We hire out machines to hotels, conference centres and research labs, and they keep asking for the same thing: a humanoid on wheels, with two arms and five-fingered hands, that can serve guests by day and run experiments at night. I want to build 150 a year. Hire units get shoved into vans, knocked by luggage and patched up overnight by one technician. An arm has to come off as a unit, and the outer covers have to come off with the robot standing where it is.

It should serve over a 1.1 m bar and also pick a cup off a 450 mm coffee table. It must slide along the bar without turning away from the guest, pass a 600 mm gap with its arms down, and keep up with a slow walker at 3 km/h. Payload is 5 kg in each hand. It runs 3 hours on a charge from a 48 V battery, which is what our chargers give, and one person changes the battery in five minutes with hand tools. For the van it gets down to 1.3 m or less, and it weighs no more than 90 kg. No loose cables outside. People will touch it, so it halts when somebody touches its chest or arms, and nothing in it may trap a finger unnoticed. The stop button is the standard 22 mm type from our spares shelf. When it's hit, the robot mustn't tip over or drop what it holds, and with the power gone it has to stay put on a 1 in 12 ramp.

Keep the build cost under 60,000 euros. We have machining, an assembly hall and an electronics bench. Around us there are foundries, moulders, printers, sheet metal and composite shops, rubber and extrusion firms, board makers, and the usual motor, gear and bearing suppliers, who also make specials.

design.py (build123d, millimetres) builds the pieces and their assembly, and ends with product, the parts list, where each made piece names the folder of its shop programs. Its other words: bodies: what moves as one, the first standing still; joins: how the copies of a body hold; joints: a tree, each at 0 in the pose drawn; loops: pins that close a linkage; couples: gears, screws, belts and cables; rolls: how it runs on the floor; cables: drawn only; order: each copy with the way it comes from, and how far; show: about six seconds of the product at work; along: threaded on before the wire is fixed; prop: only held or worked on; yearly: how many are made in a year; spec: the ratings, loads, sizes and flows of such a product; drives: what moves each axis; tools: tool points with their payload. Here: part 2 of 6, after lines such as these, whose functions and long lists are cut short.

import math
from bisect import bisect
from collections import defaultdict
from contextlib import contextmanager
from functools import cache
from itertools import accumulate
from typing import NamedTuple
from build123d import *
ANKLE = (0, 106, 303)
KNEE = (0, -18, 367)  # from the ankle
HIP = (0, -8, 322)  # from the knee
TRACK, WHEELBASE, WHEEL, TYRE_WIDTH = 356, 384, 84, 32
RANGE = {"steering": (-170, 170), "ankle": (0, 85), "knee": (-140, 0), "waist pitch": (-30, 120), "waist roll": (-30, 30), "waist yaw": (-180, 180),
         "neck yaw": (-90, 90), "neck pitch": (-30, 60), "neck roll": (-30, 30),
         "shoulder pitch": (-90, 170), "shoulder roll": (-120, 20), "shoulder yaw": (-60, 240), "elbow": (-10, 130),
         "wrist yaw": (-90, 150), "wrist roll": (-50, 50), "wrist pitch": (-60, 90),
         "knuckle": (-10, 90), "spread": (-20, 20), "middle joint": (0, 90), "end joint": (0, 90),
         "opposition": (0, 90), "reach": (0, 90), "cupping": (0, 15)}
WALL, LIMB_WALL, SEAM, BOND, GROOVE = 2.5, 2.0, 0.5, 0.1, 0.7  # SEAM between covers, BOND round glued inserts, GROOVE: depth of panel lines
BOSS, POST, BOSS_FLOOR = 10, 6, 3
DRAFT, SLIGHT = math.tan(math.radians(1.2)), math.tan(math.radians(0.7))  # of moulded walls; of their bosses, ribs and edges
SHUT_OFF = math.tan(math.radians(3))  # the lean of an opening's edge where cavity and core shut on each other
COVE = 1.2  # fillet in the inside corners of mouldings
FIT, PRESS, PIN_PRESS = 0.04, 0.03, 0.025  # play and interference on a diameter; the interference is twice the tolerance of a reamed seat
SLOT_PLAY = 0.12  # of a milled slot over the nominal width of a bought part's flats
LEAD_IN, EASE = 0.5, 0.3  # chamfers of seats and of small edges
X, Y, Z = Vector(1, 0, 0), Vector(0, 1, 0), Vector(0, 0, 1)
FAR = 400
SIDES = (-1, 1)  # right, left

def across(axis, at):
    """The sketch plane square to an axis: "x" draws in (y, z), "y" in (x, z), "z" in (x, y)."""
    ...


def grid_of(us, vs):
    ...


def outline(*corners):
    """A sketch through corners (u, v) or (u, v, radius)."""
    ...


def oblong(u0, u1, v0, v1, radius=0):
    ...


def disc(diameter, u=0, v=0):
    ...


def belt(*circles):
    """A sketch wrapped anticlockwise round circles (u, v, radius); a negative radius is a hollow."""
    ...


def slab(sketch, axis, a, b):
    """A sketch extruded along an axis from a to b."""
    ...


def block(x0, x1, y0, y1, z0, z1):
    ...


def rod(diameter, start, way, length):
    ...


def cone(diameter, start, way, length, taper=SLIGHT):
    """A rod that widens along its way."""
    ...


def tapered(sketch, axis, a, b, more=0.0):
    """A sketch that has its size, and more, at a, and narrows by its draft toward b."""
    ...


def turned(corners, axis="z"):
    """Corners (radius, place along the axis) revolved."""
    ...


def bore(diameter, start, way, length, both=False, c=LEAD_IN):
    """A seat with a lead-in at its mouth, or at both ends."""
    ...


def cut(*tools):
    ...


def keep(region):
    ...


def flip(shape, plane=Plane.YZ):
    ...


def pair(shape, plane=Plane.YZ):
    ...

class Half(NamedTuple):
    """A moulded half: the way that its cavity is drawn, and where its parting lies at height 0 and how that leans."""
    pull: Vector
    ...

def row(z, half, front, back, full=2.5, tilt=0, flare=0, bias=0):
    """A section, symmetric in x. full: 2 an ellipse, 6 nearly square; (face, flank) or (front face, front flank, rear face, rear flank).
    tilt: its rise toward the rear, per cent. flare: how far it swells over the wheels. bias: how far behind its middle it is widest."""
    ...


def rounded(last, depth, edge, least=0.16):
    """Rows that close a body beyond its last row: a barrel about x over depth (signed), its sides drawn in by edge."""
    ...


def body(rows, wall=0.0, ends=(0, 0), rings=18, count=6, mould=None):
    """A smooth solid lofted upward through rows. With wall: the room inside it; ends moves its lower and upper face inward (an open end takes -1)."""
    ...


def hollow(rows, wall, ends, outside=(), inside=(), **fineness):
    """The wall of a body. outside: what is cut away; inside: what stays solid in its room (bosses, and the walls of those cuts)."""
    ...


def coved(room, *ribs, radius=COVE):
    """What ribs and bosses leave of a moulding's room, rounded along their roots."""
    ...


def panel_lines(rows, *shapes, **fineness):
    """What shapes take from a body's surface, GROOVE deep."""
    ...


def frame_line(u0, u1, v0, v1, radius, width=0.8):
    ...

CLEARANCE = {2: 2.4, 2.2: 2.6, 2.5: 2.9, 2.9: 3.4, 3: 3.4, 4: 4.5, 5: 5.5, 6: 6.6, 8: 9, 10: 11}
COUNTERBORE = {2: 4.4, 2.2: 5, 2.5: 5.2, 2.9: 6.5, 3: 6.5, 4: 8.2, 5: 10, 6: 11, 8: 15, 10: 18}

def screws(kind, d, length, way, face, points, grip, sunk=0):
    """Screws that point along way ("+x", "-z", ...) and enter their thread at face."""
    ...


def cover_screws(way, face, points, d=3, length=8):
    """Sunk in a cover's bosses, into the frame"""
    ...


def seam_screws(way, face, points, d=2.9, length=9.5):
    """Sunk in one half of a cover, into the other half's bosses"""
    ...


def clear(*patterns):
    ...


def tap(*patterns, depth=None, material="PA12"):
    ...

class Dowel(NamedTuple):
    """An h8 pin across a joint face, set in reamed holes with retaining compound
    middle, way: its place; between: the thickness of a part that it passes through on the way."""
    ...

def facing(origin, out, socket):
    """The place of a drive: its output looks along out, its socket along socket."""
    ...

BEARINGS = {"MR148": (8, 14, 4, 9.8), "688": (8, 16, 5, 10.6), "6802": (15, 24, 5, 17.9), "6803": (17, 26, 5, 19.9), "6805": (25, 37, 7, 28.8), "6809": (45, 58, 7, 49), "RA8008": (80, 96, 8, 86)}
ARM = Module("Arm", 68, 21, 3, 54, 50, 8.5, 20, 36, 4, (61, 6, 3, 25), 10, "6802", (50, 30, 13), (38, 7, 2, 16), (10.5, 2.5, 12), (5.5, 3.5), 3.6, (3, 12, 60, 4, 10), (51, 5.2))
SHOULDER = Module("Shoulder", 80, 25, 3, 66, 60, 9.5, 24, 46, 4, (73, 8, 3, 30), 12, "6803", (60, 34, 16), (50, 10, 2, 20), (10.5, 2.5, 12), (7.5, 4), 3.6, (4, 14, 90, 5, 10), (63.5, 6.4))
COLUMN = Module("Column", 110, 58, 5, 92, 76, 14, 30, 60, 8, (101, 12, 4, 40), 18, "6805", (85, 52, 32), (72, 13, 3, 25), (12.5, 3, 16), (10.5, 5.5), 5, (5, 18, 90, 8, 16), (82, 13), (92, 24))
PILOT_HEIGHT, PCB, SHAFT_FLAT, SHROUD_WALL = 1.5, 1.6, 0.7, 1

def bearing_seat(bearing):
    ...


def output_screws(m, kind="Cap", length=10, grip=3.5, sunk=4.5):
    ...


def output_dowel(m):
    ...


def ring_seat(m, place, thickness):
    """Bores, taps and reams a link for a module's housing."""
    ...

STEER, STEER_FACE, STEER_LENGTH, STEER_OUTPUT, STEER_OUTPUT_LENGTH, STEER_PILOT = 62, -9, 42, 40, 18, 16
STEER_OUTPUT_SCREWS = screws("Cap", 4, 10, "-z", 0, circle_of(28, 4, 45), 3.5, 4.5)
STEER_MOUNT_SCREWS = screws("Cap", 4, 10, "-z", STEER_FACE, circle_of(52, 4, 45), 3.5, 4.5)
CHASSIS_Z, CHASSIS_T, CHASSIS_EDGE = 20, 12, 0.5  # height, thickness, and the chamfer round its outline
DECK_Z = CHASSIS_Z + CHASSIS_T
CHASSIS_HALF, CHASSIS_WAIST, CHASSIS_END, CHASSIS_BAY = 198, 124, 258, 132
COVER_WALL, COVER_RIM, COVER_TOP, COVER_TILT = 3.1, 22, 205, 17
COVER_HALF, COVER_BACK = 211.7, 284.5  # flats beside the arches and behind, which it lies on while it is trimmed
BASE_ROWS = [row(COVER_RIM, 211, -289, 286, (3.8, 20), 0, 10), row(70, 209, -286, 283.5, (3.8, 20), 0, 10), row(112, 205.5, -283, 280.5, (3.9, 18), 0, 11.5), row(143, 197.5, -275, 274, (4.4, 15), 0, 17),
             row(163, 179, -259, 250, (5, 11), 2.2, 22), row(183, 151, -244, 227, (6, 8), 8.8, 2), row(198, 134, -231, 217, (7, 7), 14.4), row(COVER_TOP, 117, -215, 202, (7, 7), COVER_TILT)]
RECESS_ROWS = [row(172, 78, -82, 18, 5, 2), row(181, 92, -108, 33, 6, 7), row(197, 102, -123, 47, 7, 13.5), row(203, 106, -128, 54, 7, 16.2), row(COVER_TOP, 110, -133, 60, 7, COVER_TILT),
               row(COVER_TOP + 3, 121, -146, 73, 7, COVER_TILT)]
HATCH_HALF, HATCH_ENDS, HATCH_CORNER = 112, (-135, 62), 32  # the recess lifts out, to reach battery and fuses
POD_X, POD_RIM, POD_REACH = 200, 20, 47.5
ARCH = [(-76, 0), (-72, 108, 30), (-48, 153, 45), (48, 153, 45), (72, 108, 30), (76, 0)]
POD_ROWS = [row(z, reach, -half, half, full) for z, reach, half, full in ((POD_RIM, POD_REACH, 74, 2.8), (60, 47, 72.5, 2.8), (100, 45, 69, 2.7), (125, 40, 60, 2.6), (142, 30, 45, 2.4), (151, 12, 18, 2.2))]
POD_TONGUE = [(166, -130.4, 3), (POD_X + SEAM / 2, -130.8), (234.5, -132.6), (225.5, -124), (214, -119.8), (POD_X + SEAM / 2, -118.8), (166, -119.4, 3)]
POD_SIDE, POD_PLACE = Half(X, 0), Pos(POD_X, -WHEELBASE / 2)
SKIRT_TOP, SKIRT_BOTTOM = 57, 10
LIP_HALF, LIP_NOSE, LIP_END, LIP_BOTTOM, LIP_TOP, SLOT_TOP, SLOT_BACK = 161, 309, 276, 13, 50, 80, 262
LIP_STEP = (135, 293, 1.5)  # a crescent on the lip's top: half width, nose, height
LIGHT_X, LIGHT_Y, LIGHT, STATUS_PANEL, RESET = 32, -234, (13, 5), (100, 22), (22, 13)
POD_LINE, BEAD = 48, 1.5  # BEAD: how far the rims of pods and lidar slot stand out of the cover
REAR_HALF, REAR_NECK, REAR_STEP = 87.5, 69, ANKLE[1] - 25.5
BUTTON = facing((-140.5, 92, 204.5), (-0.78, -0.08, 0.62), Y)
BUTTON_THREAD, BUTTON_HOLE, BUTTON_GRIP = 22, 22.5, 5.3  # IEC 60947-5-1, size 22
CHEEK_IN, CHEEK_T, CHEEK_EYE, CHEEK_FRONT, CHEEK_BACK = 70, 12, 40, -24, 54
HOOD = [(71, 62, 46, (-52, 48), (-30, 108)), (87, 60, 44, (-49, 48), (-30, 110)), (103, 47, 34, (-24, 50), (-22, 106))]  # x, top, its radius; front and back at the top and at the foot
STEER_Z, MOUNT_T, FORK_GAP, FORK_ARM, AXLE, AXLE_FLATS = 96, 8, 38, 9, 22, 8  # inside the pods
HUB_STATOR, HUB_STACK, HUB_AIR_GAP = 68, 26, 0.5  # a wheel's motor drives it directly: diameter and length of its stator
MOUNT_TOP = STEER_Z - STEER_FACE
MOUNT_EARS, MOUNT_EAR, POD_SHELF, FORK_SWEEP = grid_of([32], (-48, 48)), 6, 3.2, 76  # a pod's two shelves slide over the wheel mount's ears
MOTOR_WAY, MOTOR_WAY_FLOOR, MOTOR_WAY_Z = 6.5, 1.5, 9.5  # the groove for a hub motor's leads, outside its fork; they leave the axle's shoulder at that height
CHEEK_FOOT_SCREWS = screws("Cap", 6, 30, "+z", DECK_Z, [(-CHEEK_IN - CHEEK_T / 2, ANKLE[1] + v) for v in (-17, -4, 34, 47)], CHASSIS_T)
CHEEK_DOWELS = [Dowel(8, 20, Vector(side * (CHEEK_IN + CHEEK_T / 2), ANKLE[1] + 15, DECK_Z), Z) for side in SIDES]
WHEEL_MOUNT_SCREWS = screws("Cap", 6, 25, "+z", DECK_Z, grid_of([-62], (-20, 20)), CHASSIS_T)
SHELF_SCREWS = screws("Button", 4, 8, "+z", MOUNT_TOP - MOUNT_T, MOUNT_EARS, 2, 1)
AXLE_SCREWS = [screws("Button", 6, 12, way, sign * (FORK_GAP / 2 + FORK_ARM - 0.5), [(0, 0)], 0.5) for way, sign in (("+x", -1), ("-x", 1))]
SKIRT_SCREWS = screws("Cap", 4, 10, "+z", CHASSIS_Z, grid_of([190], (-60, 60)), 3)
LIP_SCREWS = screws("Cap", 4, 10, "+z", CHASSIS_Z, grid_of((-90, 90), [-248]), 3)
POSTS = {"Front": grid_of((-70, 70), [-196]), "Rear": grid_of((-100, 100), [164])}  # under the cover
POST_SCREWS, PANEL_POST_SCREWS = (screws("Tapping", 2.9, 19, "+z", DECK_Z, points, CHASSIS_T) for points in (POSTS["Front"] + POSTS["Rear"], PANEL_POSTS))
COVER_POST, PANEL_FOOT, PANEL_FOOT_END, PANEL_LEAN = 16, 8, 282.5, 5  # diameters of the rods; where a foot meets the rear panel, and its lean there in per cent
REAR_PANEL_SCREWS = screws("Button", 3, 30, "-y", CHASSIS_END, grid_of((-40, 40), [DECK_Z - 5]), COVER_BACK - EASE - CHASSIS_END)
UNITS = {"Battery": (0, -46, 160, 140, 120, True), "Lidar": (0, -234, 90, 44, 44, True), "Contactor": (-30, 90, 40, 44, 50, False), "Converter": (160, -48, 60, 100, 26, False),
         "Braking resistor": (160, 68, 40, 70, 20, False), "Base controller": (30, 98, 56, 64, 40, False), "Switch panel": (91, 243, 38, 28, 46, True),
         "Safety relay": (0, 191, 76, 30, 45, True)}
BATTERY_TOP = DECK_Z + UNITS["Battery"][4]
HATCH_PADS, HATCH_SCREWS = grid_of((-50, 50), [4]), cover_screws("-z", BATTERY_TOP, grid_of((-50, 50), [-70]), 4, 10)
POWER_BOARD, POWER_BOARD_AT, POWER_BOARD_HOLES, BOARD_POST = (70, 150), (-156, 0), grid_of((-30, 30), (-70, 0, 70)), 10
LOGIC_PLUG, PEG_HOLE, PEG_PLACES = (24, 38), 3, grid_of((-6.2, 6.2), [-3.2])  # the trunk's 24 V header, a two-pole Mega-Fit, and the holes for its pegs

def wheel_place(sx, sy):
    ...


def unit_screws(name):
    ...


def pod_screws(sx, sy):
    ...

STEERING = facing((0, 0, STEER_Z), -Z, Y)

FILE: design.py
def make_wheel_mount():
    """Stands on the chassis, holds the steering actuator over its wheel, and carries the pod on two ears."""
    with BuildPart() as mount:
        with BuildSketch(Plane.XY.offset(MOUNT_TOP)):
            add(belt(*[(*ear, MOUNT_EAR) for ear in MOUNT_EARS], (-64, 26, 5), (-64, -26, 5)))
            Circle(STEER_OUTPUT / 2 + 1, mode=Mode.SUBTRACT)
        extrude(amount=-MOUNT_T)
        with BuildSketch(Plane.XY.offset(DECK_Z)):
            add(oblong(-69, -55, -31, 31, 5))
        extrude(amount=MOUNT_TOP - MOUNT_T - DECK_Z)
        cut(rod(8, (-69, 0, WHEEL / 2), X, 14))  # lets a key reach the inner axle screw
        clear(STEER_MOUNT_SCREWS.moved(STEERING))
        tap(WHEEL_MOUNT_SCREWS)
        tap(SHELF_SCREWS, depth=MOUNT_T)
    return mount.part


def motor_groove():
    """Across the top of the fork, to the steering drive's bore."""
    top = STEER_Z - WHEEL / 2
    return block(0, FORK_GAP / 2 + FORK_ARM + MOTOR_WAY, -MOTOR_WAY / 2, MOTOR_WAY / 2, top - 8 + MOTOR_WAY_FLOOR, top)


def make_wheel_fork():
    out, top, r = FORK_GAP / 2 + FORK_ARM, STEER_Z - WHEEL / 2, MOTOR_WAY / 2
    with BuildPart() as fork:
        with BuildSketch(across("x", -out)):
            add(belt((0, 0, 14), (20, top - 8, 0), (20, top, 0), (-20, top, 0), (-20, top - 8, 0)))
            add(belt(*[(0, z, (AXLE_FLATS + SLOT_PLAY) / 2) for z in (-SLOT_PLAY / 2, -20)]), mode=Mode.SUBTRACT)
        extrude(amount=2 * out)
        cut(slab(oblong(-FORK_GAP / 2, FORK_GAP / 2, -30, top - 8, 4.5), "y", -30, 30), bore(STEER_PILOT, (0, 0, top), -Z, 8))
        cut(slab(belt((0, MOTOR_WAY_Z, r), (0, MOTOR_WAY_Z + 3, r)), "x", 0, out), slab(belt((0, MOTOR_WAY_Z, r), (0, top + r, r)), "x", FORK_GAP / 2 + 2, out), motor_groove())
        clear(STEER_OUTPUT_SCREWS.moved(Pos(0, 0, -WHEEL / 2) * STEERING))
    return fork.part


def make_hub_motor_stator():
    """Its axle has two flats at each end."""
    gap, out = FORK_GAP / 2 - 0.05, FORK_GAP / 2 + FORK_ARM - 0.5
    with BuildPart() as part:
        add([rod(AXLE, (-gap, 0, 0), X, 2 * gap), rod(HUB_STATOR, (-HUB_STACK / 2, 0, 0), X, HUB_STACK)])
        add(slab(belt((0, 0, AXLE_FLATS / 2 - 0.02), (0, -3.5, AXLE_FLATS / 2 - 0.02)), "x", -out, out))
        tap(*AXLE_SCREWS)
    return part.part


def make_hub_motor_wheel():
    half, hub, room, magnets = TYRE_WIDTH / 2, AXLE / 2 + 0.05, HUB_STACK / 2 + 0.1, HUB_STATOR / 2 + HUB_AIR_GAP
    with BuildPart() as part:
        add(turned([(hub, -half), (WHEEL / 2, -half, 7), (WHEEL / 2, half, 7), (hub, half), (hub, room), (magnets, room), (magnets, -room), (hub, -room)], "x"))
    return part.part


def make_unit(name):
    x, y, width, length, height, along_x = UNITS[name]
    with BuildPart() as unit:
        with BuildSketch(Plane.XY.offset(DECK_Z)):
            with Locations((x, y)):
                RectangleRounded(width + 24 * along_x, length + 24 * (not along_x), 3)
        extrude(amount=3)
        with BuildSketch(Plane.XY.offset(DECK_Z)):
            with Locations((x, y)):
                RectangleRounded(width, length, 3)
        extrude(amount=height)
        clear(unit_screws(name))
        if name == "Battery":
            tap(HATCH_SCREWS)
        if name == "Switch panel":
            face, z = y + length / 2, (LIP_TOP + SLOT_TOP) / 2
            add(rod(12, (x + 11, face, z + 5), Y, 12))
            cut(rod(12, (x + 11, face, z - 9), -Y, 10), block(x - 16, x - 2, face - 14, face, z - 6, z + 6))
    return unit.part


def make_power_board():
    with BuildPart() as board:
        with BuildSketch():
            Rectangle(*POWER_BOARD)
            with Locations(*POWER_BOARD_HOLES):
                Circle(1.6, mode=Mode.SUBTRACT)
            with Locations(LOGIC_PLUG), Locations(*PEG_PLACES):
                Circle(PEG_HOLE / 2, mode=Mode.SUBTRACT)
        extrude(amount=PCB)
    return board.part


def make_board_post():
    with BuildPart() as post:
        with BuildSketch():
            RegularPolygon(3.1, 6)
        extrude(amount=BOARD_POST)
        add(rod(3, (0, 0, 0), -Z, 6))
        cut(rod(3, (0, 0, BOARD_POST), -Z, 7))
    return post.part


def recess(wall=0.0):
    return body(RECESS_ROWS, -wall, (-wall, 0), rings=24)


def arch_opening():
    """Both wheel arches of a side, and the skirt between them."""
    y = WHEELBASE / 2
    front = [(c[0] - y, *c[1:]) for c in ARCH[:-1]]
    return outline(*front, (ARCH[-1][0] - y - 1, SKIRT_TOP, 5), (y - ARCH[-1][0] + 1, SKIRT_TOP, 5), *[(-c[0], *c[1:]) for c in front[::-1]])


def hatch_plan(less=0.0):
    return oblong(less - HATCH_HALF, HATCH_HALF - less, HATCH_ENDS[0] + less, HATCH_ENDS[1] - less, HATCH_CORNER - less)


def rear_way(less=0.0):
    side = [(REAR_NECK - less, HATCH_ENDS[1] - 20), (REAR_NECK - less, REAR_STEP + less), (REAR_HALF - less, REAR_STEP + less, 4.3), (REAR_HALF - less, FAR)]
    return outline(*side, *[(-c[0], *c[1:]) for c in side[::-1]])


def switch_slot():
    return slab(oblong(68, 116, LIP_TOP - 3, SLOT_TOP, 9), "y", 274, 300)


def status_plan(size, less=0.0):
    return belt(*[(u * (size[0] - size[1]) / 2, LIGHT_Y, size[1] / 2 - less) for u in SIDES])


def light_slot(side, less=0.0):
    return belt(*[(side * LIGHT_X + u * (LIGHT[0] - LIGHT[1]) / 2, LIGHT_Y, LIGHT[1] / 2 - less) for u in SIDES])


@cache
def base_skin():
    return body(BASE_ROWS, rings=34, count=11)


@cache
def base_room():
    """The inside of the base cover, and so the shape of its forming tool."""
    return body(BASE_ROWS, COVER_WALL, (-1, COVER_WALL), rings=34, count=11)


@cache
def base_wall():
    return base_skin().cut(base_room()).solid()


@cache
def base_bead(less=0.0):
    return body(BASE_ROWS, less - BEAD, (-less, less), rings=34, count=11)


def pod_rim(less=0.0):
    return POD_PLACE * tapered(outline(*ARCH), "x", -5, POD_REACH, 5 * SLIGHT - SEAM - less) & base_bead(less)


def base_openings():
    """By the side that they lie on: wheel arches, the slots for lidar and switch panel, and the openings for hatch, rear panel and status panel."""
    arch = slab(arch_opening(), "x", POD_X - SEAM / 2, 230)
    front = slab(oblong(-LIP_HALF - 1, LIP_HALF + 1, 0, SLOT_TOP + 1, 9), "y", -300, -270)
    deck = rear_way() & oblong(-FAR, FAR, 0, 228)
    return {"+X": [arch], "-X": [flip(arch)], "-Y": [front], "+Y": [switch_slot(), block(-REAR_HALF, REAR_HALF, 220, 300, 0, 250)],
            "+Z": [slab(hatch_plan(), "z", 176, 218), slab(deck.face(), "z", 198, 245), slab(status_plan(STATUS_PANEL), "z", 150, 172)]}


def make_base_cover():
    with BuildPart() as cover:
        add(base_wall(), clean=False)
        cut(*(opening for side in base_openings().values() for opening in side), BUTTON * rod(BUTTON_HOLE, (0, 0, -15), Z, 30))
        keep(block(-COVER_HALF, COVER_HALF, -FAR, COVER_BACK, 0, FAR))
    return cover.part


def rear_panel_openings():
    """By the side that they lie on: notches for the ankle's cheeks, the slots for switch panel and lidar, and the screws' spot faces."""
    cheek = oblong(REAR_NECK - SEAM, REAR_HALF + 10, HATCH_ENDS[1] - 10, ANKLE[1] + CHEEK_BACK + 1.5, 4.3)
    spot_faces = [rod(9, p, Y, 2) for p in REAR_PANEL_SCREWS.seats]
    return {"+Z": pair(slab(cheek, "z", 205, 245)), "+Y": [switch_slot(), slab(oblong(-58, 58, LIP_TOP - 3, SLOT_TOP, 9), "y", 274, 300), *spot_faces]}


def make_rear_panel():
    """Formed on the base cover's tool. It lies on two posts and under the hoods, and two screws hold it to the chassis's edge."""
    with BuildPart() as panel:
        add(base_wall(), clean=False)
        keep(block(SEAM - REAR_HALF, REAR_HALF - SEAM, HATCH_ENDS[1], COVER_BACK, 0, FAR))
        cut(*(opening for side in rear_panel_openings().values() for opening in side), *REAR_PANEL_SCREWS.clearance())
    return panel.part


def make_panel_foot():
    """Spaces the rear panel from the chassis, round its screw."""
    lean = PANEL_FOOT * PANEL_LEAN / 100
    with BuildPart() as foot:
        with BuildSketch(across("y", CHASSIS_END)):
            Circle(PANEL_FOOT / 2)
            Circle(CLEARANCE[REAR_PANEL_SCREWS.d] / 2, mode=Mode.SUBTRACT)
        extrude(amount=CHASSIS_END - COVER_BACK)
        cut(slab(outline((PANEL_FOOT_END + lean, -PANEL_FOOT), (FAR, -PANEL_FOOT), (FAR, PANEL_FOOT), (PANEL_FOOT_END - lean, PANEL_FOOT)), "x", -PANEL_FOOT, PANEL_FOOT))
    return foot.part


def make_status_panel():
    with BuildPart() as panel:
        add(base_wall(), clean=False)
        keep(slab(status_plan(STATUS_PANEL, BOND), "z", 100, FAR))
        cut(slab(status_plan(RESET), "z", 100, FAR), *(slab(light_slot(side), "z", 100, FAR) for side in SIDES))
    return panel.part


def make_reset_button():
    with BuildPart() as button:
        add(slab(status_plan(RESET, BOND), "z", 148, 170))
        cut(Plane((0, LIGHT_Y, 164.3), z_dir=(0, -0.3, 1)).location * block(-20, 20, -20, 20, 0, 20))
    return button.part


def make_deck_hatch():
    """The deck's recess. It stands on the battery, and two screws hold it down."""
    floor = lambda y: RECESS_ROWS[0][0] + y * RECESS_ROWS[0][-1] / 100 - COVER_WALL / 2
    with BuildPart() as hatch:
        add(base_skin() & slab(hatch_plan(SEAM), "z", BATTERY_TOP, FAR), clean=False)
        cut(recess())
        cut(base_room().cut(recess(COVER_WALL)))
        add([rod(BOSS + 3, (x, y, BATTERY_TOP), Z, floor(y) - BATTERY_TOP) for x, y in HATCH_PADS + [(p.X, p.Y) for p in HATCH_SCREWS.seats]], clean=False)
        clear(HATCH_SCREWS)
    return hatch.part


def post(points):
    """It stands under the cover's deck, and is screwed to the chassis from below."""
    y = points[0][1]
    top = lambda v: COVER_TOP - COVER_WALL + (y + v) * COVER_TILT / 100
    with BuildPart() as part:
        with BuildSketch(Plane.XY.offset(DECK_Z)):
            Circle(COVER_POST / 2)
        extrude(amount=top(COVER_POST) - DECK_Z)
        cut(slab(outline((-20, top(-20)), (20, top(20)), (20, FAR), (-20, FAR)), "x", -20, 20))
        tap(POST_SCREWS._replace(seats=[Vector(0, 0, CHASSIS_Z)]), material="ABS")
    return part.part


def make_front_cover_post():
    return post(POSTS["Front"])


def make_rear_cover_post():
    return post(POSTS["Rear"])


def pod_rim_room():
    """Rounded where the rim's face meets its edge."""
    room = pod_rim(WALL).solid()
    return room.fillet(COVE, room.faces().sort_by(Axis.X)[-1].edges().sort_by(Axis.Z)[1:])


@cache
def pod():
    """The front left one. Its rim fills the arch, and its tongue reaches back under the chassis. Its upper shelf lies on the wheel mount, and its lower one is screwed under it."""
    shape = dict(rings=12, mould=POD_SIDE)
    snug = SLIGHT * (POD_X + POD_REACH - TRACK / 2 - MOUNT_EARS[0][0] - MOUNT_EAR)  # the drafted slot closes on the ears' tips
    shelves = {MOUNT_TOP - snug: STEER + 2, MOUNT_TOP - MOUNT_T - POD_SHELF + snug: FORK_SWEEP}  # each has a hole round what stands on the steering axis
    plates = [POD_PLACE * tapered(oblong(-FAR, FAR, z, z + POD_SHELF), "x", POD_REACH, -POD_REACH) for z in shelves]
    root, low, rise = POD_X + SEAM / 2, CHASSIS_Z - WALL - 0.7, 40 * SLIGHT
    section = outline((root - 40, low + rise), (root, low), (root + 40, low + rise), (root + 40, POD_RIM + 0.8 + 2 * rise), (root, POD_RIM + 0.8), (root, CHASSIS_Z), (root - 40, CHASSIS_Z))
    with BuildPart() as part:
        add(POD_PLACE * body(POD_ROWS, **shape), clean=False)
        cut(POD_PLACE * panel_lines(POD_ROWS, block(-5, FAR, -FAR, FAR, POD_LINE, POD_LINE + 0.8), **shape))
        add(pod_rim(), clean=False)
        cut(*coved(POD_PLACE * body(POD_ROWS, WALL, (-0.3, WALL), **shape), *plates))
        cut(pod_rim_room().cut(*plates))
        cut(POD_PLACE * POD_SIDE.behind(), *(wheel_place(1, -1) * rod(hole, (0, 0, z), Z, POD_SHELF) for z, hole in shelves.items()))
        add(slab(outline(*POD_TONGUE), "z", 0, DECK_Z) & slab(section, "y", -FAR, FAR), clean=False)
        clear(pod_screws(1, -1), SHELF_SCREWS.moved(wheel_place(1, -1)))
    return part.part


def make_pod_a():
    return pod()


def make_pod_b():
    return mirror(pod(), Plane.YZ)


def make_skirt():
    half, out = WHEELBASE / 2 - ARCH[-1][0] - 1, BASE_ROWS[0][1] - 1.5
    with BuildPart() as skirt:
        with BuildSketch(across("y", half)):
            add(outline((out, SKIRT_TOP - 1), (out, SKIRT_BOTTOM + 8, 12), (out - 9, SKIRT_BOTTOM), (out - 12, SKIRT_BOTTOM), (out - 12, CHASSIS_Z - 3), (182, CHASSIS_Z - 3), (182, CHASSIS_Z),
                        (out - 3, CHASSIS_Z), (out - 3, SKIRT_TOP - 1)))
        extrude(amount=2 * half)
        clear(SKIRT_SCREWS)
    return skirt.part


def lip_plan(less=0.0):
    a, b = Vector(LIP_HALF - less, less - LIP_END), Vector(less - LIP_HALF, less - LIP_END)
    back = [Vector(b.X, -SLOT_BACK), Vector(a.X, -SLOT_BACK)]
    return Face(Wire([Edge.make_three_point_arc(a, (0, less - LIP_NOSE), b), *(Edge.make_line(p, q) for p, q in zip([b, *back], [*back, a]))]))


def make_lip():
    """Bumper under the front lidar's slot, and the slot's frame."""
    with BuildPart() as lip:
        add(slab(lip_plan(), "z", LIP_BOTTOM, LIP_TOP))
        chamfer(lip.edges().filter_by(GeomType.CIRCLE), 1.5)
        cut(slab(lip_plan(WALL), "z", 0, LIP_TOP - WALL))
        add(slab(oblong(-LIP_HALF, LIP_HALF, LIP_BOTTOM, SLOT_TOP, 8), "y", -LIP_END, WALL - SLOT_BACK))
        cut(slab(oblong(WALL - LIP_HALF, LIP_HALF - WALL, LIP_TOP, SLOT_TOP - WALL, 5.5), "y", -FAR, -SLOT_BACK), block(WALL - LIP_HALF, LIP_HALF - WALL, WALL - LIP_END - 3, -SLOT_BACK, 0, LIP_TOP - WALL),
            slab(oblong(-44, 44, LIP_TOP + 2, SLOT_TOP - 5, 4), "y", -SLOT_BACK, 0))
        add(block(-110, 110, -SLOT_BACK, -240, CHASSIS_Z - 3, CHASSIS_Z))
        with BuildSketch(Plane.XY.offset(LIP_TOP)):
            with BuildLine():
                half, nose, height = LIP_STEP
                Line((-half, -SLOT_BACK), (half, -SLOT_BACK))
                ThreePointArc((half, -SLOT_BACK), (0, -nose), (-half, -SLOT_BACK))
            make_face()
        extrude(amount=height)
        add(slab(frame_line(-LIP_HALF, LIP_HALF, LIP_BOTTOM, SLOT_TOP, 8, WALL), "y", -FAR, -LIP_END) & block(-FAR, FAR, -FAR, 0, LIP_TOP, FAR) & base_bead(), clean=False)
        clear(LIP_SCREWS)
    return lip.part


def make_status_light():
    with BuildPart() as light:
        add(slab(light_slot(0, BOND), "z", 155, 164.7))
    return light.part


def make_stop_button():
    with BuildPart() as button:
        add(turned([(0, -32), (BUTTON_THREAD / 2, -32), (BUTTON_THREAD / 2, 0), (16, 0), (15, 4), (11, 5), (11, 9), (15, 9.5), (15, 17, 3), (0, 17)]))
    return button.part


def make_stop_button_nut():
    with BuildPart() as nut:
        with BuildSketch(Plane.XY.offset(-BUTTON_GRIP)):
            Circle(13)
            Circle(BUTTON_THREAD / 2, mode=Mode.SUBTRACT)
        extrude(amount=-5)
    return nut.part


# ---------------------------------------------------------------- column
SPINE_HALF, ARM_T, PAD, PAD_T = 7, 12, 84, 12  # frames
ARM_IN = SPINE_HALF - COLUMN.seat  # an arm lies on its drive's output flange
HUB, HUB_STEP = 2 * ARM_IN + COLUMN.idler, 1.5
BEAM_LENGTH, BEAM_DEPTH, BEAM_KEY, HEAD_SINK = 72, 26, 3, 4.5  # a beam is keyed into its spine and its arm
TIP_ROOM = 3  # in a beam's end, for the tips of the screws from the other side
SHANK_FLANGE, SHANK_WEB, SHANK_POCKETS = 30, 5, [(63, 157), (162, 256)]  # half width; lower and upper end of each pocket
CLIP_RISE, TRUNK_SLOT = 7, 12.5  # of the trunk's two cables over the face that their clip is stuck on; the slot in which they lie side by side
ANKLE_DRIVE, KNEE_DRIVE, HIP_DRIVE = facing((-ARM_IN, 0, 0), -X, Z), facing((ARM_IN, 0, 0), X, Z), facing((-ARM_IN, 0, 0), -X, Z)
KNEE_CASE = Rot(30, 0, 0) * KNEE_DRIVE
SHANK_BEAM, THIGH_BEAM = Pos(0, KNEE[1], KNEE[2] - 90), Pos(0, -23, 98) * Rot(42, 0, 0)
KNEE_BEAM = Pos(-Vector(KNEE)) * SHANK_BEAM
BEAM_HOLES = [(-26, 5), (-10, -5), (10, 5)]
SHANK_TOP, KNEE_BARREL, TONGUE_HALF, TAB_DROP, THIGH_HEM = KNEE[2] - 39, 60, 66, 54, 37
SHANK_FULL, THIGH_FULL = (6, 3.2, 4.5, 4), (8, 4, 7, 5)
SHANK_FOOT = row(0, 63, -72, 60, (3.2, 3.2, 7, 5))
SHANK_ROWS = [*rounded(SHANK_FOOT, -65, 16, 0.2), SHANK_FOOT, row(35, 66, -76, 50, (4, 3.2, 5.5, 4)), row(75, 72, -79, 28, (5.2, 3.2, 4, 3.6)), row(115, 79, -81, 24, SHANK_FULL),
              row(200, 92, -84, 32, SHANK_FULL), row(270, 99, -86, 35, (6, 3.4, 4.5, 4)), row(SHANK_TOP, 101, -86, 35, (6, 3.8, 4.5, 4))]
THIGH_CROWN = row(318, 121, -69, 94, THIGH_FULL)
THIGH_ROWS = [row(-64, 106, -67, 50, THIGH_FULL), row(-THIGH_HEM, 108, -68, 54, THIGH_FULL), row(10, 111, -70, 68, THIGH_FULL), row(110, 118, -72, 81, THIGH_FULL), row(220, 125, -72, 93, THIGH_FULL),
              row(280, 123, -71, 98, THIGH_FULL), THIGH_CROWN, *rounded(THIGH_CROWN, 64, 22, 0.04)]
NEST_HALF, NEST_OFFSET, NEST_FRONT, PANEL_HALF, GAP_HALF, LINER_WALL, ANKLE_MOUTH = 102.5, 56, -18, 87, 79.7, 2, COLUMN.neck[0] / 2 + 1.5
KNEE_MAT, MAT_T = (-16, 100), 1.5  # from and to, along y
# Where the shank passes a side cover like a shear, the cover's corner is a soft contact flap. Its seam, from below; its lap on the cover: width, depth
FLAP_SEAM, FLAP_END, FLAP_LAP = [(-15, -THIGH_HEM), (14, 34), (46, 96)], 66, (8, 1)
SHANK_LINE, LINER_LINE, GAP_BEVEL = 304, 260, (16, 1.8)  # heights of panel lines; width and depth of the bevel round the U
HORN_Y, HORN_FOOT = sum(THIGH_CROWN[2:4]) / 2, 200
THIGH_SIDE = Half(-X, -PANEL_HALF)

SHANK_FRONT, SHANK_REAR = (Half(Y * sign, -9, -0.045) for sign in SIDES)
SHANK_COVER_SCREWS = cover_screws("-y", 12, grid_of([0], (110, 220))).drafted()
SHANK_SEAM_SCREWS = seam_screws("-y", -64, grid_of((-46, 46), [85])).drafted()  # the front shell's posts are short, and cored down to its wall
SHANK_SEAM_SCREWS = SHANK_SEAM_SCREWS._replace(seats=SHANK_SEAM_SCREWS.seats + [p + Vector(0, -7, 140) for p in SHANK_SEAM_SCREWS.seats])
HOOD_SCREWS = cover_screws("-y", CHEEK_BACK, grid_of([-CHEEK_IN - CHEEK_T / 2], (-50, -25)))
THIGH_ARM_IN = ARM_IN + PAD_T
LINER_SCREWS, PANEL_SCREWS, BACK_SCREWS = (screws("Tapping", 2.9, 13, "+x", -THIGH_ARM_IN, [p], 5, ARM_T - 5) for p in ((-10, 205), (-54, 140), (27, 143)))
THIGH_ARM_BACK = 36
SIDE_COVER_SCREWS = cover_screws("-y", THIGH_ARM_BACK, grid_of([-THIGH_ARM_IN - ARM_T + 3], (225, 300)))
KNEE_COVER_SCREWS = [screws("Button", 3, 8, "+z", -COLUMN.case / 2, [(0, 0)], 3, 2).moved(Rot(angle, 0, 0)) for angle in (-30, 30, 60, 120)]  # two in each half of the drum


def hub_screws(place, plate):
    """Through an arm of that thickness, into the drive's output or into the idler hub opposite."""
    grip = plate - HEAD_SINK
    length = next(n for n in (16, 20, 25, 30) if n >= grip + COLUMN.output_thread)
    return output_screws(COLUMN, "Button", length, grip, HEAD_SINK).moved(place)


def beam_screws(place, plate):
    """Through the right arm and its beam into the spine; the left ones lie turned half round."""
    stack, engaged = plate + ARM_IN - SPINE_HALF + BEAM_KEY, 2 * (SPINE_HALF - BEAM_KEY) - 0.5
    length = 10 * math.floor((stack + engaged - 5) / 10)
    return screws("Cap", 6, length, "+x", BEAM_KEY - SPINE_HALF, BEAM_HOLES, length - engaged, stack + engaged - length).moved(place)


def beam_section(more=0.0):
    return oblong(-BEAM_LENGTH / 2 - more, BEAM_LENGTH / 2 + more, -BEAM_DEPTH / 2 - more, BEAM_DEPTH / 2 + more, 8 + more)


def beam_channel(place):
    """Across the inner face of a right arm."""
    return place * block(-ARM_IN - BEAM_KEY, 0, -BEAM_LENGTH, BEAM_LENGTH, -BEAM_DEPTH / 2, BEAM_DEPTH / 2)


HALF_TURN = Rot(0, 0, 180)


def spine(profile, drive, beam, plate):
    """The middle plate of a link: a ring for its drive below, a seat for a beam on each side above."""
    with BuildPart() as part:
        with BuildSketch(across("x", -SPINE_HALF)):
            add(profile)
        extrude(amount=2 * SPINE_HALF)
        ring_seat(COLUMN, drive, 2 * SPINE_HALF)
        cut(*pair(beam * slab(beam_section(), "x", SPINE_HALF - BEAM_KEY, SPINE_HALF)))
        tap(beam_screws(beam, plate), beam_screws(beam * HALF_TURN, plate), depth=2 * (SPINE_HALF - BEAM_KEY))
    return part.part


def make_shank_spine():
    """Between the drive and the beams it is an H: two wide flanges take the sideways moments."""
    z = SHANK_BEAM.position.Z
    profile = belt((0, 0, 55), (42, 80, -30), (42, 225, -30), (19, z - 12, 6), (19, z + 13, 6), (-55, z + 13, 6), (-56, 60, 6))
    flanges = (profile & oblong(-FAR, FAR, COLUMN.case / 2 + 2, z - BEAM_DEPTH / 2 - 2)).face()
    with BuildPart() as part:
        add(spine(profile, ANKLE_DRIVE, SHANK_BEAM, ARM_T))
        with BuildSketch(across("x", -SHANK_FLANGE)):
            add(flanges.fillet_2d(4, flanges.vertices().group_by(Axis.Y)[-1]))
        extrude(amount=2 * SHANK_FLANGE)
        cut(*(pocket for ends in SHANK_POCKETS for pocket in pair(slab(oblong(-55, 5, *ends, 10), "x", SHANK_WEB / 2, SHANK_FLANGE))))
        tap(SHANK_COVER_SCREWS)
    return part.part


def make_thigh_spine():
    ends = [(THIGH_BEAM * Pos(0, u, v)).position for u, v in ((29, -7), (29, 7), (-27, 6))]
    profile = belt((0, 0, 55), (-22, 63, -5), *[(p.Y, p.Z, 11) for p in ends], (-58, 25, 6))
    with BuildPart() as part:
        add(spine(profile, KNEE_CASE, THIGH_BEAM, ARM_T + PAD_T))
        tap(*KNEE_COVER_SCREWS)
    return part.part


def make_beam():
    with BuildPart() as beam:
        with BuildSketch(across("x", -ARM_IN - BEAM_KEY)):
            add(beam_section(-FIT))
        extrude(amount=ARM_IN - SPINE_HALF + 2 * BEAM_KEY)
        clear(beam_screws(Location(), ARM_T)._replace(sunk=0))
        cut(*(rod(CLEARANCE[6], (BEAM_KEY - SPINE_HALF, -y, z), -X, TIP_ROOM) for y, z in BEAM_HOLES))
    return beam.part


def joint_end(centre, slot, plate, thickness):
    """Pilot, dowel hole, cable slot and screw holes of a right arm, round the joint at centre (y, z)."""
    y, z = centre
    cut(bore(COLUMN.pilot, (-ARM_IN, y, z), -X, thickness, True), slab(belt((y, z, TRUNK_SLOT / 2), (y, z - slot, TRUNK_SLOT / 2)), "x", -FAR, 0),
        output_dowel(COLUMN).moved(Pos(0, y, z) * HIP_DRIVE).seat(1, thickness))
    clear(hub_screws(Pos(0, y, z) * HIP_DRIVE, plate))


def make_ankle_cheek():
    """Flat, and so the same on both sides."""
    foot = DECK_Z - ANKLE[2]
    with BuildPart() as cheek:
        with BuildSketch(across("x", -CHEEK_IN)):
            add(belt((0, 0, CHEEK_EYE), (CHEEK_FRONT - 30, -70, -30), (CHEEK_FRONT, foot, 0), (CHEEK_BACK, foot, 0), (CHEEK_BACK - 10, -16, 10)))
        extrude(amount=-CHEEK_T)
        joint_end((0, 0), 130, CHEEK_T + HEAD_SINK, CHEEK_T)
        tap(CHEEK_FOOT_SCREWS.moved(Pos(-Vector(ANKLE))), HOOD_SCREWS)
        cut(CHEEK_DOWELS[0].moved(Pos(-Vector(ANKLE))).drilled(1))
    return cheek.part

def make_shank_arm():
    """Drawn about the knee."""
    z = KNEE_BEAM.position.Z
    with BuildPart() as arm:
        with BuildSketch(across("x", -ARM_IN)):
            add(belt((0, 0, 41), (-28, z - 9, 8), (28, z - 9, 8)))
        extrude(amount=-ARM_T)
        joint_end((0, 0), 66, ARM_T, ARM_T)
        cut(beam_channel(KNEE_BEAM))
        clear(beam_screws(KNEE_BEAM, ARM_T))
    return arm.part


def thigh_arm(side):
    _, y, z = HIP
    ends = [(THIGH_BEAM * Pos(0, u, -9)).position for u in (-28, 29)]
    with BuildPart() as arm:
        with BuildSketch(across("x", -THIGH_ARM_IN)):
            add(belt((y, z, THIGH_ARM_BACK - y), (-53, 150, 9), (-53, 85, 9), (ends[0].Y, ends[0].Z, 8), (ends[1].Y, ends[1].Z, 8), (THIGH_ARM_BACK - 9, 143, 9)))
            add(oblong(-36, 18, 152, 192, 12), mode=Mode.SUBTRACT)
        extrude(amount=-ARM_T)
        with BuildSketch(across("x", -THIGH_ARM_IN)):
            with Locations((y, z)):
                Circle(PAD / 2)
        extrude(amount=PAD_T)
        add(THIGH_BEAM * slab(oblong(-33, 33, -17, 17, 7), "x", -THIGH_ARM_IN, -ARM_IN))
        cut(beam_channel(THIGH_BEAM))
        joint_end((y, z), 95, ARM_T + PAD_T, ARM_T + PAD_T)
        clear(beam_screws(THIGH_BEAM, ARM_T + PAD_T) if side < 0 else beam_screws(THIGH_BEAM * HALF_TURN, ARM_T + PAD_T).mirrored(), LINER_SCREWS, PANEL_SCREWS, BACK_SCREWS)
        tap(SIDE_COVER_SCREWS)
    return arm.part


def make_right_thigh_arm():
    return thigh_arm(-1)


def make_left_thigh_arm():
    return mirror(thigh_arm(1), Plane.YZ)


def make_idler_hub():
    """Drawn like a drive's output flange, with its face at z = 0."""
    r, flange, pilot, seat, face, c = PAD / 2 + 1, COLUMN.output / 2, COLUMN.pilot / 2, bearing_seat(COLUMN.bearing) / 2, -HUB, LEAD_IN
    with BuildPart() as hub:
        with BuildSketch(Plane.XZ):
            add(outline((seat + c, face), (r - c, face), (r, face + c), (r, -HUB_STEP), (flange, -HUB_STEP), (flange, 0), (pilot - FIT / 2, 0), (pilot - FIT / 2, 2 - c), (pilot - c, 2),
                        (pilot - 2, 2), (pilot - 2, face + COLUMN.width + 1), (seat - 1.5, face + COLUMN.width + 1), (seat - 1.5, face + COLUMN.width), (seat, face + COLUMN.width), (seat, face + c)))
        revolve(axis=Axis.Z)
        tap(hub_screws(Location(), ARM_T), depth=HUB)
    return hub.part


def make_cable_clip():
    with BuildPart() as clip:
        with BuildSketch():
            Rectangle(20, 10)
        extrude(amount=1.5)
        add(slab(oblong(-7.5, 7.5, 1, CLIP_RISE + 4.3, 4), "y", -3, 3))
        cut(slab(belt(*[(side * ABREAST, CLIP_RISE, TRUNK / 2 + 0.1) for side in SIDES]), "y", -3, 3))
    return clip.part


def hood_shape(less):
    """Open toward the shank."""
    sections = [outline((foot[0] + less, -110 - less), (foot[1] - less, -110 - less), (crown[1] - less, top - less, r - less), (crown[0] + less, top - less, r - less)) for _, top, r, crown, foot in HOOD]
    return Solid.make_loft([across("x", less * k / 2 - HOOD[k][0] + (less > 0) * (k == 0)) * section.outer_wire() for k, section in enumerate(sections)])


@cache
def hood():
    """The right one, over its cheek."""
    _, y, z = ANKLE
    deck = lambda v: (v, COVER_TOP + SEAM - z + (y + v) * COVER_TILT / 100)
    with BuildPart() as part:
        add(hood_shape(0), clean=False)
        cut(hood_shape(WALL).cut(*HOOD_SCREWS.bosses()))
        cut(*HOOD_SCREWS.clearance(), block(-FAR, 0, -FAR, -20, -0.4, 0.4).cut(hood_shape(GROOVE)), slab(outline(deck(-FAR), deck(FAR), (FAR, -FAR), (-FAR, -FAR)), "x", -FAR, 0))
    return part.part


def make_right_ankle_hood():
    return hood()


def make_left_ankle_hood():
    return mirror(hood(), Plane.YZ)


def shank_openings(half, more=0.0):
    """Round the ankle's hubs, and in the top for the knee's arms and drum."""
    y, wide, narrow, deep = KNEE[1], ARM_IN + ARM_T + 2 + more, TONGUE_HALF + 1.2 + more, 41.5 + more
    sign, end = half.pull.Y, 48 + more if half.pull.Y > 0 else 70
    side = [(wide + (deep + 20) * SHUT_OFF, y - sign * 20), (wide, y + sign * deep), (narrow + (end - deep) * SHUT_OFF, y + sign * deep), (narrow, y + sign * end)]
    return [slab(half.mouth(ANKLE_MOUTH + more, 0, 0), "x", -FAR, FAR), slab(outline(*side, *[(-u, v) for u, v in side[::-1]]), "z", SHANK_TOP - 6 - more, FAR)]


def shank_shell(half, bosses):
    shape = dict(rings=20, mould=half)
    room = body(SHANK_ROWS, WALL, (WALL, WALL), **shape)
    with BuildPart() as shell:
        add(body(SHANK_ROWS, **shape), clean=False)
        cut(*coved(room.fillet(COVE, room.edges().sort_by(Axis.Z)[-1:]), *bosses, radius=COVE / 2))
        cut(*shank_openings(half))
    return shell.part


def make_shank_front_shell():
    with BuildPart() as shell:
        add(shank_shell(SHANK_FRONT, SHANK_SEAM_SCREWS.posts()), clean=False)
        cut(SHANK_FRONT.behind(), slab(oblong(-TONGUE_HALF - 1, TONGUE_HALF + 1, KNEE[2] - TAB_DROP - 1.5, FAR, 4), "y", -FAR, -70), *SHANK_SEAM_SCREWS.tapped(material="PC-ABS"))
    return shell.part


def make_shank_rear_shell():
    tubes = SHANK_SEAM_SCREWS.bosses()
    with BuildPart() as shell:
        add(shank_shell(SHANK_REAR, SHANK_COVER_SCREWS.bosses() + tubes), clean=False)
        cut(SHANK_REAR.behind().cut(*SHANK_SEAM_SCREWS.bosses(BOSS + 2)), *SHANK_SEAM_SCREWS.clearance(), *SHANK_COVER_SCREWS.clearance())
        cut(panel_lines(SHANK_ROWS, block(-FAR, FAR, -FAR, FAR, SHANK_LINE, SHANK_LINE + 1), rings=20, mould=SHANK_REAR))
    return shell.part


def knee_drum():
    """Hides the drive when the knee is bent. It comes in halves, as the shank's arms would hold a whole one captive."""
    with BuildPart() as drum:
        with BuildSketch(across("x", -TONGUE_HALF)):
            Circle(KNEE_BARREL)
            Circle(KNEE_BARREL - LIMB_WALL, mode=Mode.SUBTRACT)
            add(outline((0, 0), (-90, -18), (-90, 90), (-8, 90)), mode=Mode.SUBTRACT)
        extrude(amount=2 * TONGUE_HALF)
        add([rod(BOSS, s.seats[0] + s.way * s.grip, -s.way, s.grip + 1) for s in KNEE_COVER_SCREWS])
        cut(*(rod(COUNTERBORE[3], s.seats[0], -s.way, 4) for s in KNEE_COVER_SCREWS))
        clear(*(s._replace(sunk=0) for s in KNEE_COVER_SCREWS))
    return drum.part


def make_front_knee_drum():
    with BuildPart() as part:
        add(knee_drum())
        cut(Rot(45, 0, 0) * block(-FAR, FAR, -SEAM / 2, FAR, -FAR, FAR))
    return part.part


def make_rear_knee_drum():
    with BuildPart() as part:
        add(knee_drum())
        cut(Rot(45, 0, 0) * block(-FAR, FAR, -FAR, SEAM / 2, -FAR, FAR))
    return part.part


def nest_line(y, more=0.0):
    """The roof of the room where the shank folds into the back of the thigh"""
    fold = math.radians(180 + RANGE["knee"][0])
    return y, (y * math.cos(fold) + NEST_OFFSET + more) / math.sin(fold)


KNEE_MAT_LEAD = Vector(-40, *nest_line(KNEE_MAT[0] + 10, -BOND))


def knee_nest(more=0.0):
    return outline((-40, -90), (150, -90), nest_line(150, more), nest_line(-40, more))


def thigh_gap(more=0.0):
    """The U between the horns: deep in front, where the chest bows into it."""
    def u(y, floor, foot, bend, radius):
        half = GAP_HALF + more - SLIGHT * (y + 80)
        side = [(foot + more, floor - 1.2 * more, 40 + more), (half, bend, radius), (half, FAR + 60 - more - y / 10)]
        return across("y", y) * outline(*side, *[(-c[0], *c[1:]) for c in side[::-1]]).outer_wire()
    return Solid.make_loft([u(-80, 93, 47, 215, 250), u(105, 214, 68, 278, 60)], True)


def gap_bevel():
    """Round the foot of the U, in the front panel; it runs out up the sides."""
    (width, depth), face = GAP_BEVEL, THIGH_ROWS[3][2]
    sections = [(y, outline((foot, floor, 40 + more), (GAP_HALF - 2, 215), (2 - GAP_HALF, 215), (-foot, floor, 40 + more)))
                for y, more in ((face - depth / 4, 1.25 * width), (face + depth, 0)) for foot, floor in [(47 + 0.8 * more, 102 - 1.2 * more)]]
    return Solid.make_loft([across("y", y) * section.outer_wire() for y, section in sections], True)


def lugs(pattern, root):
    """Inside a thigh panel, against the inner face of each arm."""
    p = pattern.seats[0]
    return pair(tapered(oblong(THIGH_ARM_IN - 8, THIGH_ARM_IN, p.Z - 3.5, p.Z + 3.5), "y", root, p.Y + math.copysign(4, p.Y - root)))


def lug_pocket():
    """Cores out the root of a back panel's lug."""
    _, y, z = BACK_SCREWS.seats[0]
    return tapered(belt((y + 5.5, z, 1.6), (y + 12, z, 1.6)), "x", -THIGH_ARM_IN - 1, 6 - THIGH_ARM_IN)


def panel_width(a, b):
    return tapered(oblong(SEAM - PANEL_HALF, PANEL_HALF - SEAM, -FAR, 2 * FAR), "y", a, b)


def make_thigh_front_panel():
    hem = oblong(-150, 150, -90, -THIGH_HEM).cut(oblong(-TONGUE_HALF, TONGUE_HALF, -TAB_DROP, 0, 4)).face()
    with BuildPart() as panel:
        add(hollow(THIGH_ROWS, WALL, (-1, WALL), inside=lugs(PANEL_SCREWS, -74), rings=20), clean=False)
        keep(panel_width(-75, HORN_Y - SEAM / 2))
        cut(thigh_gap(), gap_bevel(), slab(hem, "y", -FAR, FAR), block(-FAR, FAR, 0, FAR, -FAR, 0))
        tap(PANEL_SCREWS, PANEL_SCREWS.mirrored(), depth=8.5, material="PC-ABS")
    return panel.part


def before_back_panel(more=0.0):
    return slab(outline((-FAR, -FAR), (NEST_FRONT + more, -FAR), (NEST_FRONT + more, HORN_FOOT), (HORN_Y + SEAM / 2 + more, HORN_FOOT + 30), (HORN_Y + SEAM / 2 + more, 2 * FAR), (-FAR, 2 * FAR)), "x", -FAR, FAR)


def make_thigh_back_panel():
    with BuildPart() as panel:
        add(hollow(THIGH_ROWS, WALL, (-1, WALL), [slab(knee_nest(), "x", -FAR, FAR)], [slab(knee_nest(WALL), "x", -FAR, FAR), *lugs(BACK_SCREWS, 56)], rings=20), clean=False)
        keep(panel_width(100, NEST_FRONT - 1))
        cut(thigh_gap(), before_back_panel(), *pair(lug_pocket()), cone(4, KNEE_MAT_LEAD + Y * 10, -Y, 20, DRAFT))
        tap(BACK_SCREWS, BACK_SCREWS.mirrored(), depth=8.5, material="PC-ABS")
    return panel.part


def make_knee_mat():
    """A contact mat over the whole roof of the room that the shank folds into"""
    with BuildPart() as mat:
        add(slab(outline(*[nest_line(y, -BOND) for y in KNEE_MAT], *[nest_line(y, -BOND - MAT_T) for y in KNEE_MAT[::-1]]), "x", SEAM - NEST_HALF, NEST_HALF - SEAM))
        keep(body(THIGH_ROWS, 1, (-1, 1), rings=20))
    return mat.part


def flap_outline(lap=0.0):
    """All behind the seam and under the roof's rib; lap moves the seam back."""
    (y, z), under = FLAP_SEAM[0], -3
    seam = [(y + lap - 20, z - 49), *[(u + lap, v) for u, v in FLAP_SEAM[1:]], nest_line(FLAP_END + 2 * lap, under)]
    return outline(*seam, nest_line(170, under), (170, z - 49))


def side_cover_openings(more=0.0):
    hem = outline((-150, -90), (150, -90), (150, 95 - THIGH_HEM), (14, -THIGH_HEM), (-150, -THIGH_HEM))
    nest = tapered(knee_nest(SLIGHT * (NEST_HALF - PANEL_HALF)), "x", 1 - PANEL_HALF, -NEST_HALF - more, more)
    return [tapered(hem, "x", 1 - PANEL_HALF, -170, more), nest, tapered(flap_outline(FLAP_LAP[0]), "x", 1 - PANEL_HALF, -170, more)]


@cache
def thigh_side_cover():
    """The right one. Two tabs lie behind the arm; the screws reach them through holes in its back."""
    roof = outline(nest_line(NEST_FRONT, -0.8), nest_line(150, -0.8), nest_line(150, WALL), nest_line(NEST_FRONT, WALL))
    tabs = [oblong(THIGH_ARM_BACK - 0.4, THIGH_ARM_BACK + BOSS_FLOOR + 0.4, p.Z - 6.5, p.Z + 6.5) for p in SIDE_COVER_SCREWS.seats]
    shape = dict(rings=20, mould=THIGH_SIDE)
    with BuildPart() as cover:
        add(body(THIGH_ROWS, **shape), clean=False)
        cut(*coved(body(THIGH_ROWS, WALL, (-1, WALL), **shape), *(tapered(rib, "x", -128, 2 - PANEL_HALF) for rib in (roof, *tabs))))
        cut(THIGH_SIDE.behind(0), *side_cover_openings())
        cut(*SIDE_COVER_SCREWS.clearance(), tapered(flap_outline(), "x", -130, -PANEL_HALF, 0.3).cut(body(THIGH_ROWS, FLAP_LAP[1], (-2, -2), **shape)))
    return cover.part


def make_right_thigh_cover():
    return thigh_side_cover()


def make_left_thigh_cover():
    return mirror(thigh_side_cover(), Plane.YZ)


@cache
def knee_flap():
    """The right one: soft rubber round a contact film, bonded to the cover's lap. A finger between it and the shank bends it and halts the knee."""
    shape, (lap, depth) = dict(rings=20, mould=THIGH_SIDE), FLAP_LAP
    with BuildPart() as flap:
        add(body(THIGH_ROWS, **shape) & slab(flap_outline(SEAM), "x", -FAR, -NEST_HALF - SEAM), clean=False)
        cut(body(THIGH_ROWS, WALL, (-1, WALL), **shape), side_cover_openings()[0])
        cut(body(THIGH_ROWS, depth - BOND, (-2, -2), **shape).cut(slab(flap_outline(lap + 2 * SEAM), "x", -FAR, 0)))
    return flap.part


def make_right_knee_flap():
    return knee_flap()


def make_left_knee_flap():
    return mirror(knee_flap(), Plane.YZ)


def liner_line(more=0.0):
    return thigh_gap(GROOVE + more) & block(-FAR, FAR, -FAR, FAR, LINER_LINE - more, LINER_LINE + 0.8 + more)


def make_thigh_liner():
    with BuildPart() as liner:
        add([thigh_gap(LINER_WALL), *pair(LINER_SCREWS.drafted().posts()[0] & block(-FAR, 0, -FAR, FAR, 0, FAR))], clean=False)
        cut(thigh_gap(), rod(PAD + 3, (-FAR, *HIP[1:]), X, 2 * FAR), *LINER_SCREWS.tapped(material="PC-ABS"), *LINER_SCREWS.mirrored().tapped(material="PC-ABS"))
        cut(liner_line())
        keep(body(THIGH_ROWS, WALL + SEAM, (-1, WALL + SEAM), rings=20))
    return liner.part


# ---------------------------------------------------------------- waist, and the yokes of waist, shoulders and wrists
class Yoke(NamedTuple):
    """A fork about y with its base below: the arm at -y is one piece with the base, the cheek at +y is screwed on"""
    eye: float  # radius round the axis
    arm: tuple  # outer and inner face
    cheek: tuple  # inner and outer face
    base: tuple  # lower and upper face
    half: float  # of the base
    foot: float  # half the arms' width at the base
    thread: float
    bearing: str
    sunk: float  # depth of the counterbores in the cheek
    root: float  # fillet between arm and base, through which all of the drive's torque passes
    way: tuple  # for the harness: width, depth of its groove
    dowel: tuple  # of the cheek: diameter, length
    hem: float  # how far the cheek reaches below the base


BIG_YOKE = Yoke(30, (-41, -35), (35, 41), (-60.5, -49.5), 25, 19, 4, SHOULDER.bearing, 0, 6, (7, 6), (5, 10), 0)
WAIST_FORK = Yoke(34, (-45, -35), (35, 43), (-60.5, -45.5), 30, 24, 5, "6809", 0, 6, (13, 7), (6, 12), -3.5)
HAND_YOKE = Yoke(17.5, (-25, -19), (21, 26), (-44, -38), 21, 11, 3, "688", 2, 0, (5, 4), (3, 8), 2)
ROLL_DRIVE = facing((0, BIG_YOKE.arm[1], 0), -Y, Z)
YAW_DRIVE = facing((0, 0, BIG_YOKE.base[0]), Z, Y)
ROLL_SCREWS, YAW_SCREWS = output_screws(SHOULDER, "Cap", 10, 2.5, 3.5).moved(ROLL_DRIVE), output_screws(ARM, "Cap", 12, 5, 6).moved(YAW_DRIVE)
WAIST_ROLL_SCREWS, WAIST_YAW_SCREWS = output_screws(SHOULDER, "Cap", 12, 4, 6).moved(ROLL_DRIVE), output_screws(SHOULDER, "Cap", 16, 8, 7).moved(YAW_DRIVE)
SLEWING_RING, DISH, DISH_STEP = "RA8008", 102, 2  # round the yaw reducer's case, in a dish of the waist yoke: it takes the upper body's tilting moment
CUP_SCREWS = cover_screws("-y", BIG_YOKE.cheek[1], grid_of((-12, 12), [-36]))
JUNCTION, RING_T, WAIST_RING_T = (30, 28, 56, 67), 10, 16  # half width, half depth, lower and upper face
WAIST_BARREL, WAIST_HALF, DRUM, DRUM_HALF = 59, 77, 44, 33
WAIST_COVER_SCREWS = screws("Button", 3, 10, "+y", -JUNCTION[1], grid_of((-21, 21), [61.5]), DRUM_HALF - JUNCTION[1])


def cheek_level(yoke):
    return (yoke.base[0] - min(yoke.hem, 0) + yoke.base[1]) / 2


def cheek_screws(yoke):
    grip = yoke.cheek[1] - yoke.cheek[0] - yoke.sunk
    return screws("Button", yoke.thread, 2 * grip + yoke.sunk, "-y", yoke.cheek[0], grid_of((-0.6 * yoke.foot, 0.6 * yoke.foot), [cheek_level(yoke)]), grip, yoke.sunk)


def cheek_dowel(yoke):
    return Dowel(*yoke.dowel, Vector(0, yoke.cheek[0], cheek_level(yoke)), Y)


def yoke_profile(yoke, drop=0.0, more=0.0):
    foot = yoke.foot + more
    side = [(foot, yoke.base[0] - drop, 0), (foot + 10, yoke.base[1] + 1, -10)]
    return belt((0, 0, yoke.eye + more), *[(-u, v, r) for u, v, r in side[::-1]], *side)


def yoke(y, pilot, base_pilot, *more):
    """The harness runs down a slot in the arm and along a groove under the base. more: what is added to the base."""
    (way, groove), (low, high), face = y.way, y.base, y.arm[1]
    side = [(y.foot, face), (y.half, -12), (y.half, 12), (y.foot, y.cheek[0])]
    with BuildPart() as part:
        with BuildSketch(Plane.XY.offset(low)):
            add(outline(*side, *[(-u, v) for u, v in side[::-1]]))
        extrude(amount=high - low)
        with BuildSketch(across("y", face)):
            add(yoke_profile(y))
        extrude(amount=face - y.arm[0])
        if y.root:
            fillet_ = oblong(face, face + y.root, high, high + y.root).cut(disc(2 * y.root, face + y.root, high + y.root)).face()
            add([slab(fillet_, "x", -y.half, y.half) & slab(yoke_profile(y), "y", face, 0), *more])
            cut(slab(belt((0, 0, way / 2), (0, high + way / 2 + 1, way / 2)), "y", face, face + y.root))
        cut(slab(belt((0, 0, way / 2), (0, low + 2.5 + way / 2, way / 2)), "y", -FAR, face), slab(belt((0, 0, way / 2), (0, face - 3, way / 2)), "z", low, low + groove),
            bore(pilot, (0, face, 0), -Y, face - y.arm[0]), bore(base_pilot, (0, 0, low), Z, high - low), cheek_dowel(y).drilled(-1))
        tap(cheek_screws(y))
    return part.part


def yoke_cheek(y):
    _, outside, width, _ = BEARINGS[y.bearing]
    with BuildPart() as part:
        with BuildSketch(across("y", y.cheek[1])):
            add(yoke_profile(y, y.hem))
            Circle(outside / 2 - 1.5, mode=Mode.SUBTRACT)
        extrude(amount=y.cheek[1] - y.cheek[0])
        cut(bore(bearing_seat(y.bearing), (0, y.cheek[0], 0), Y, width), cheek_dowel(y).seat(1, y.cheek[1] - y.cheek[0]))
        clear(cheek_screws(y))
    return part.part
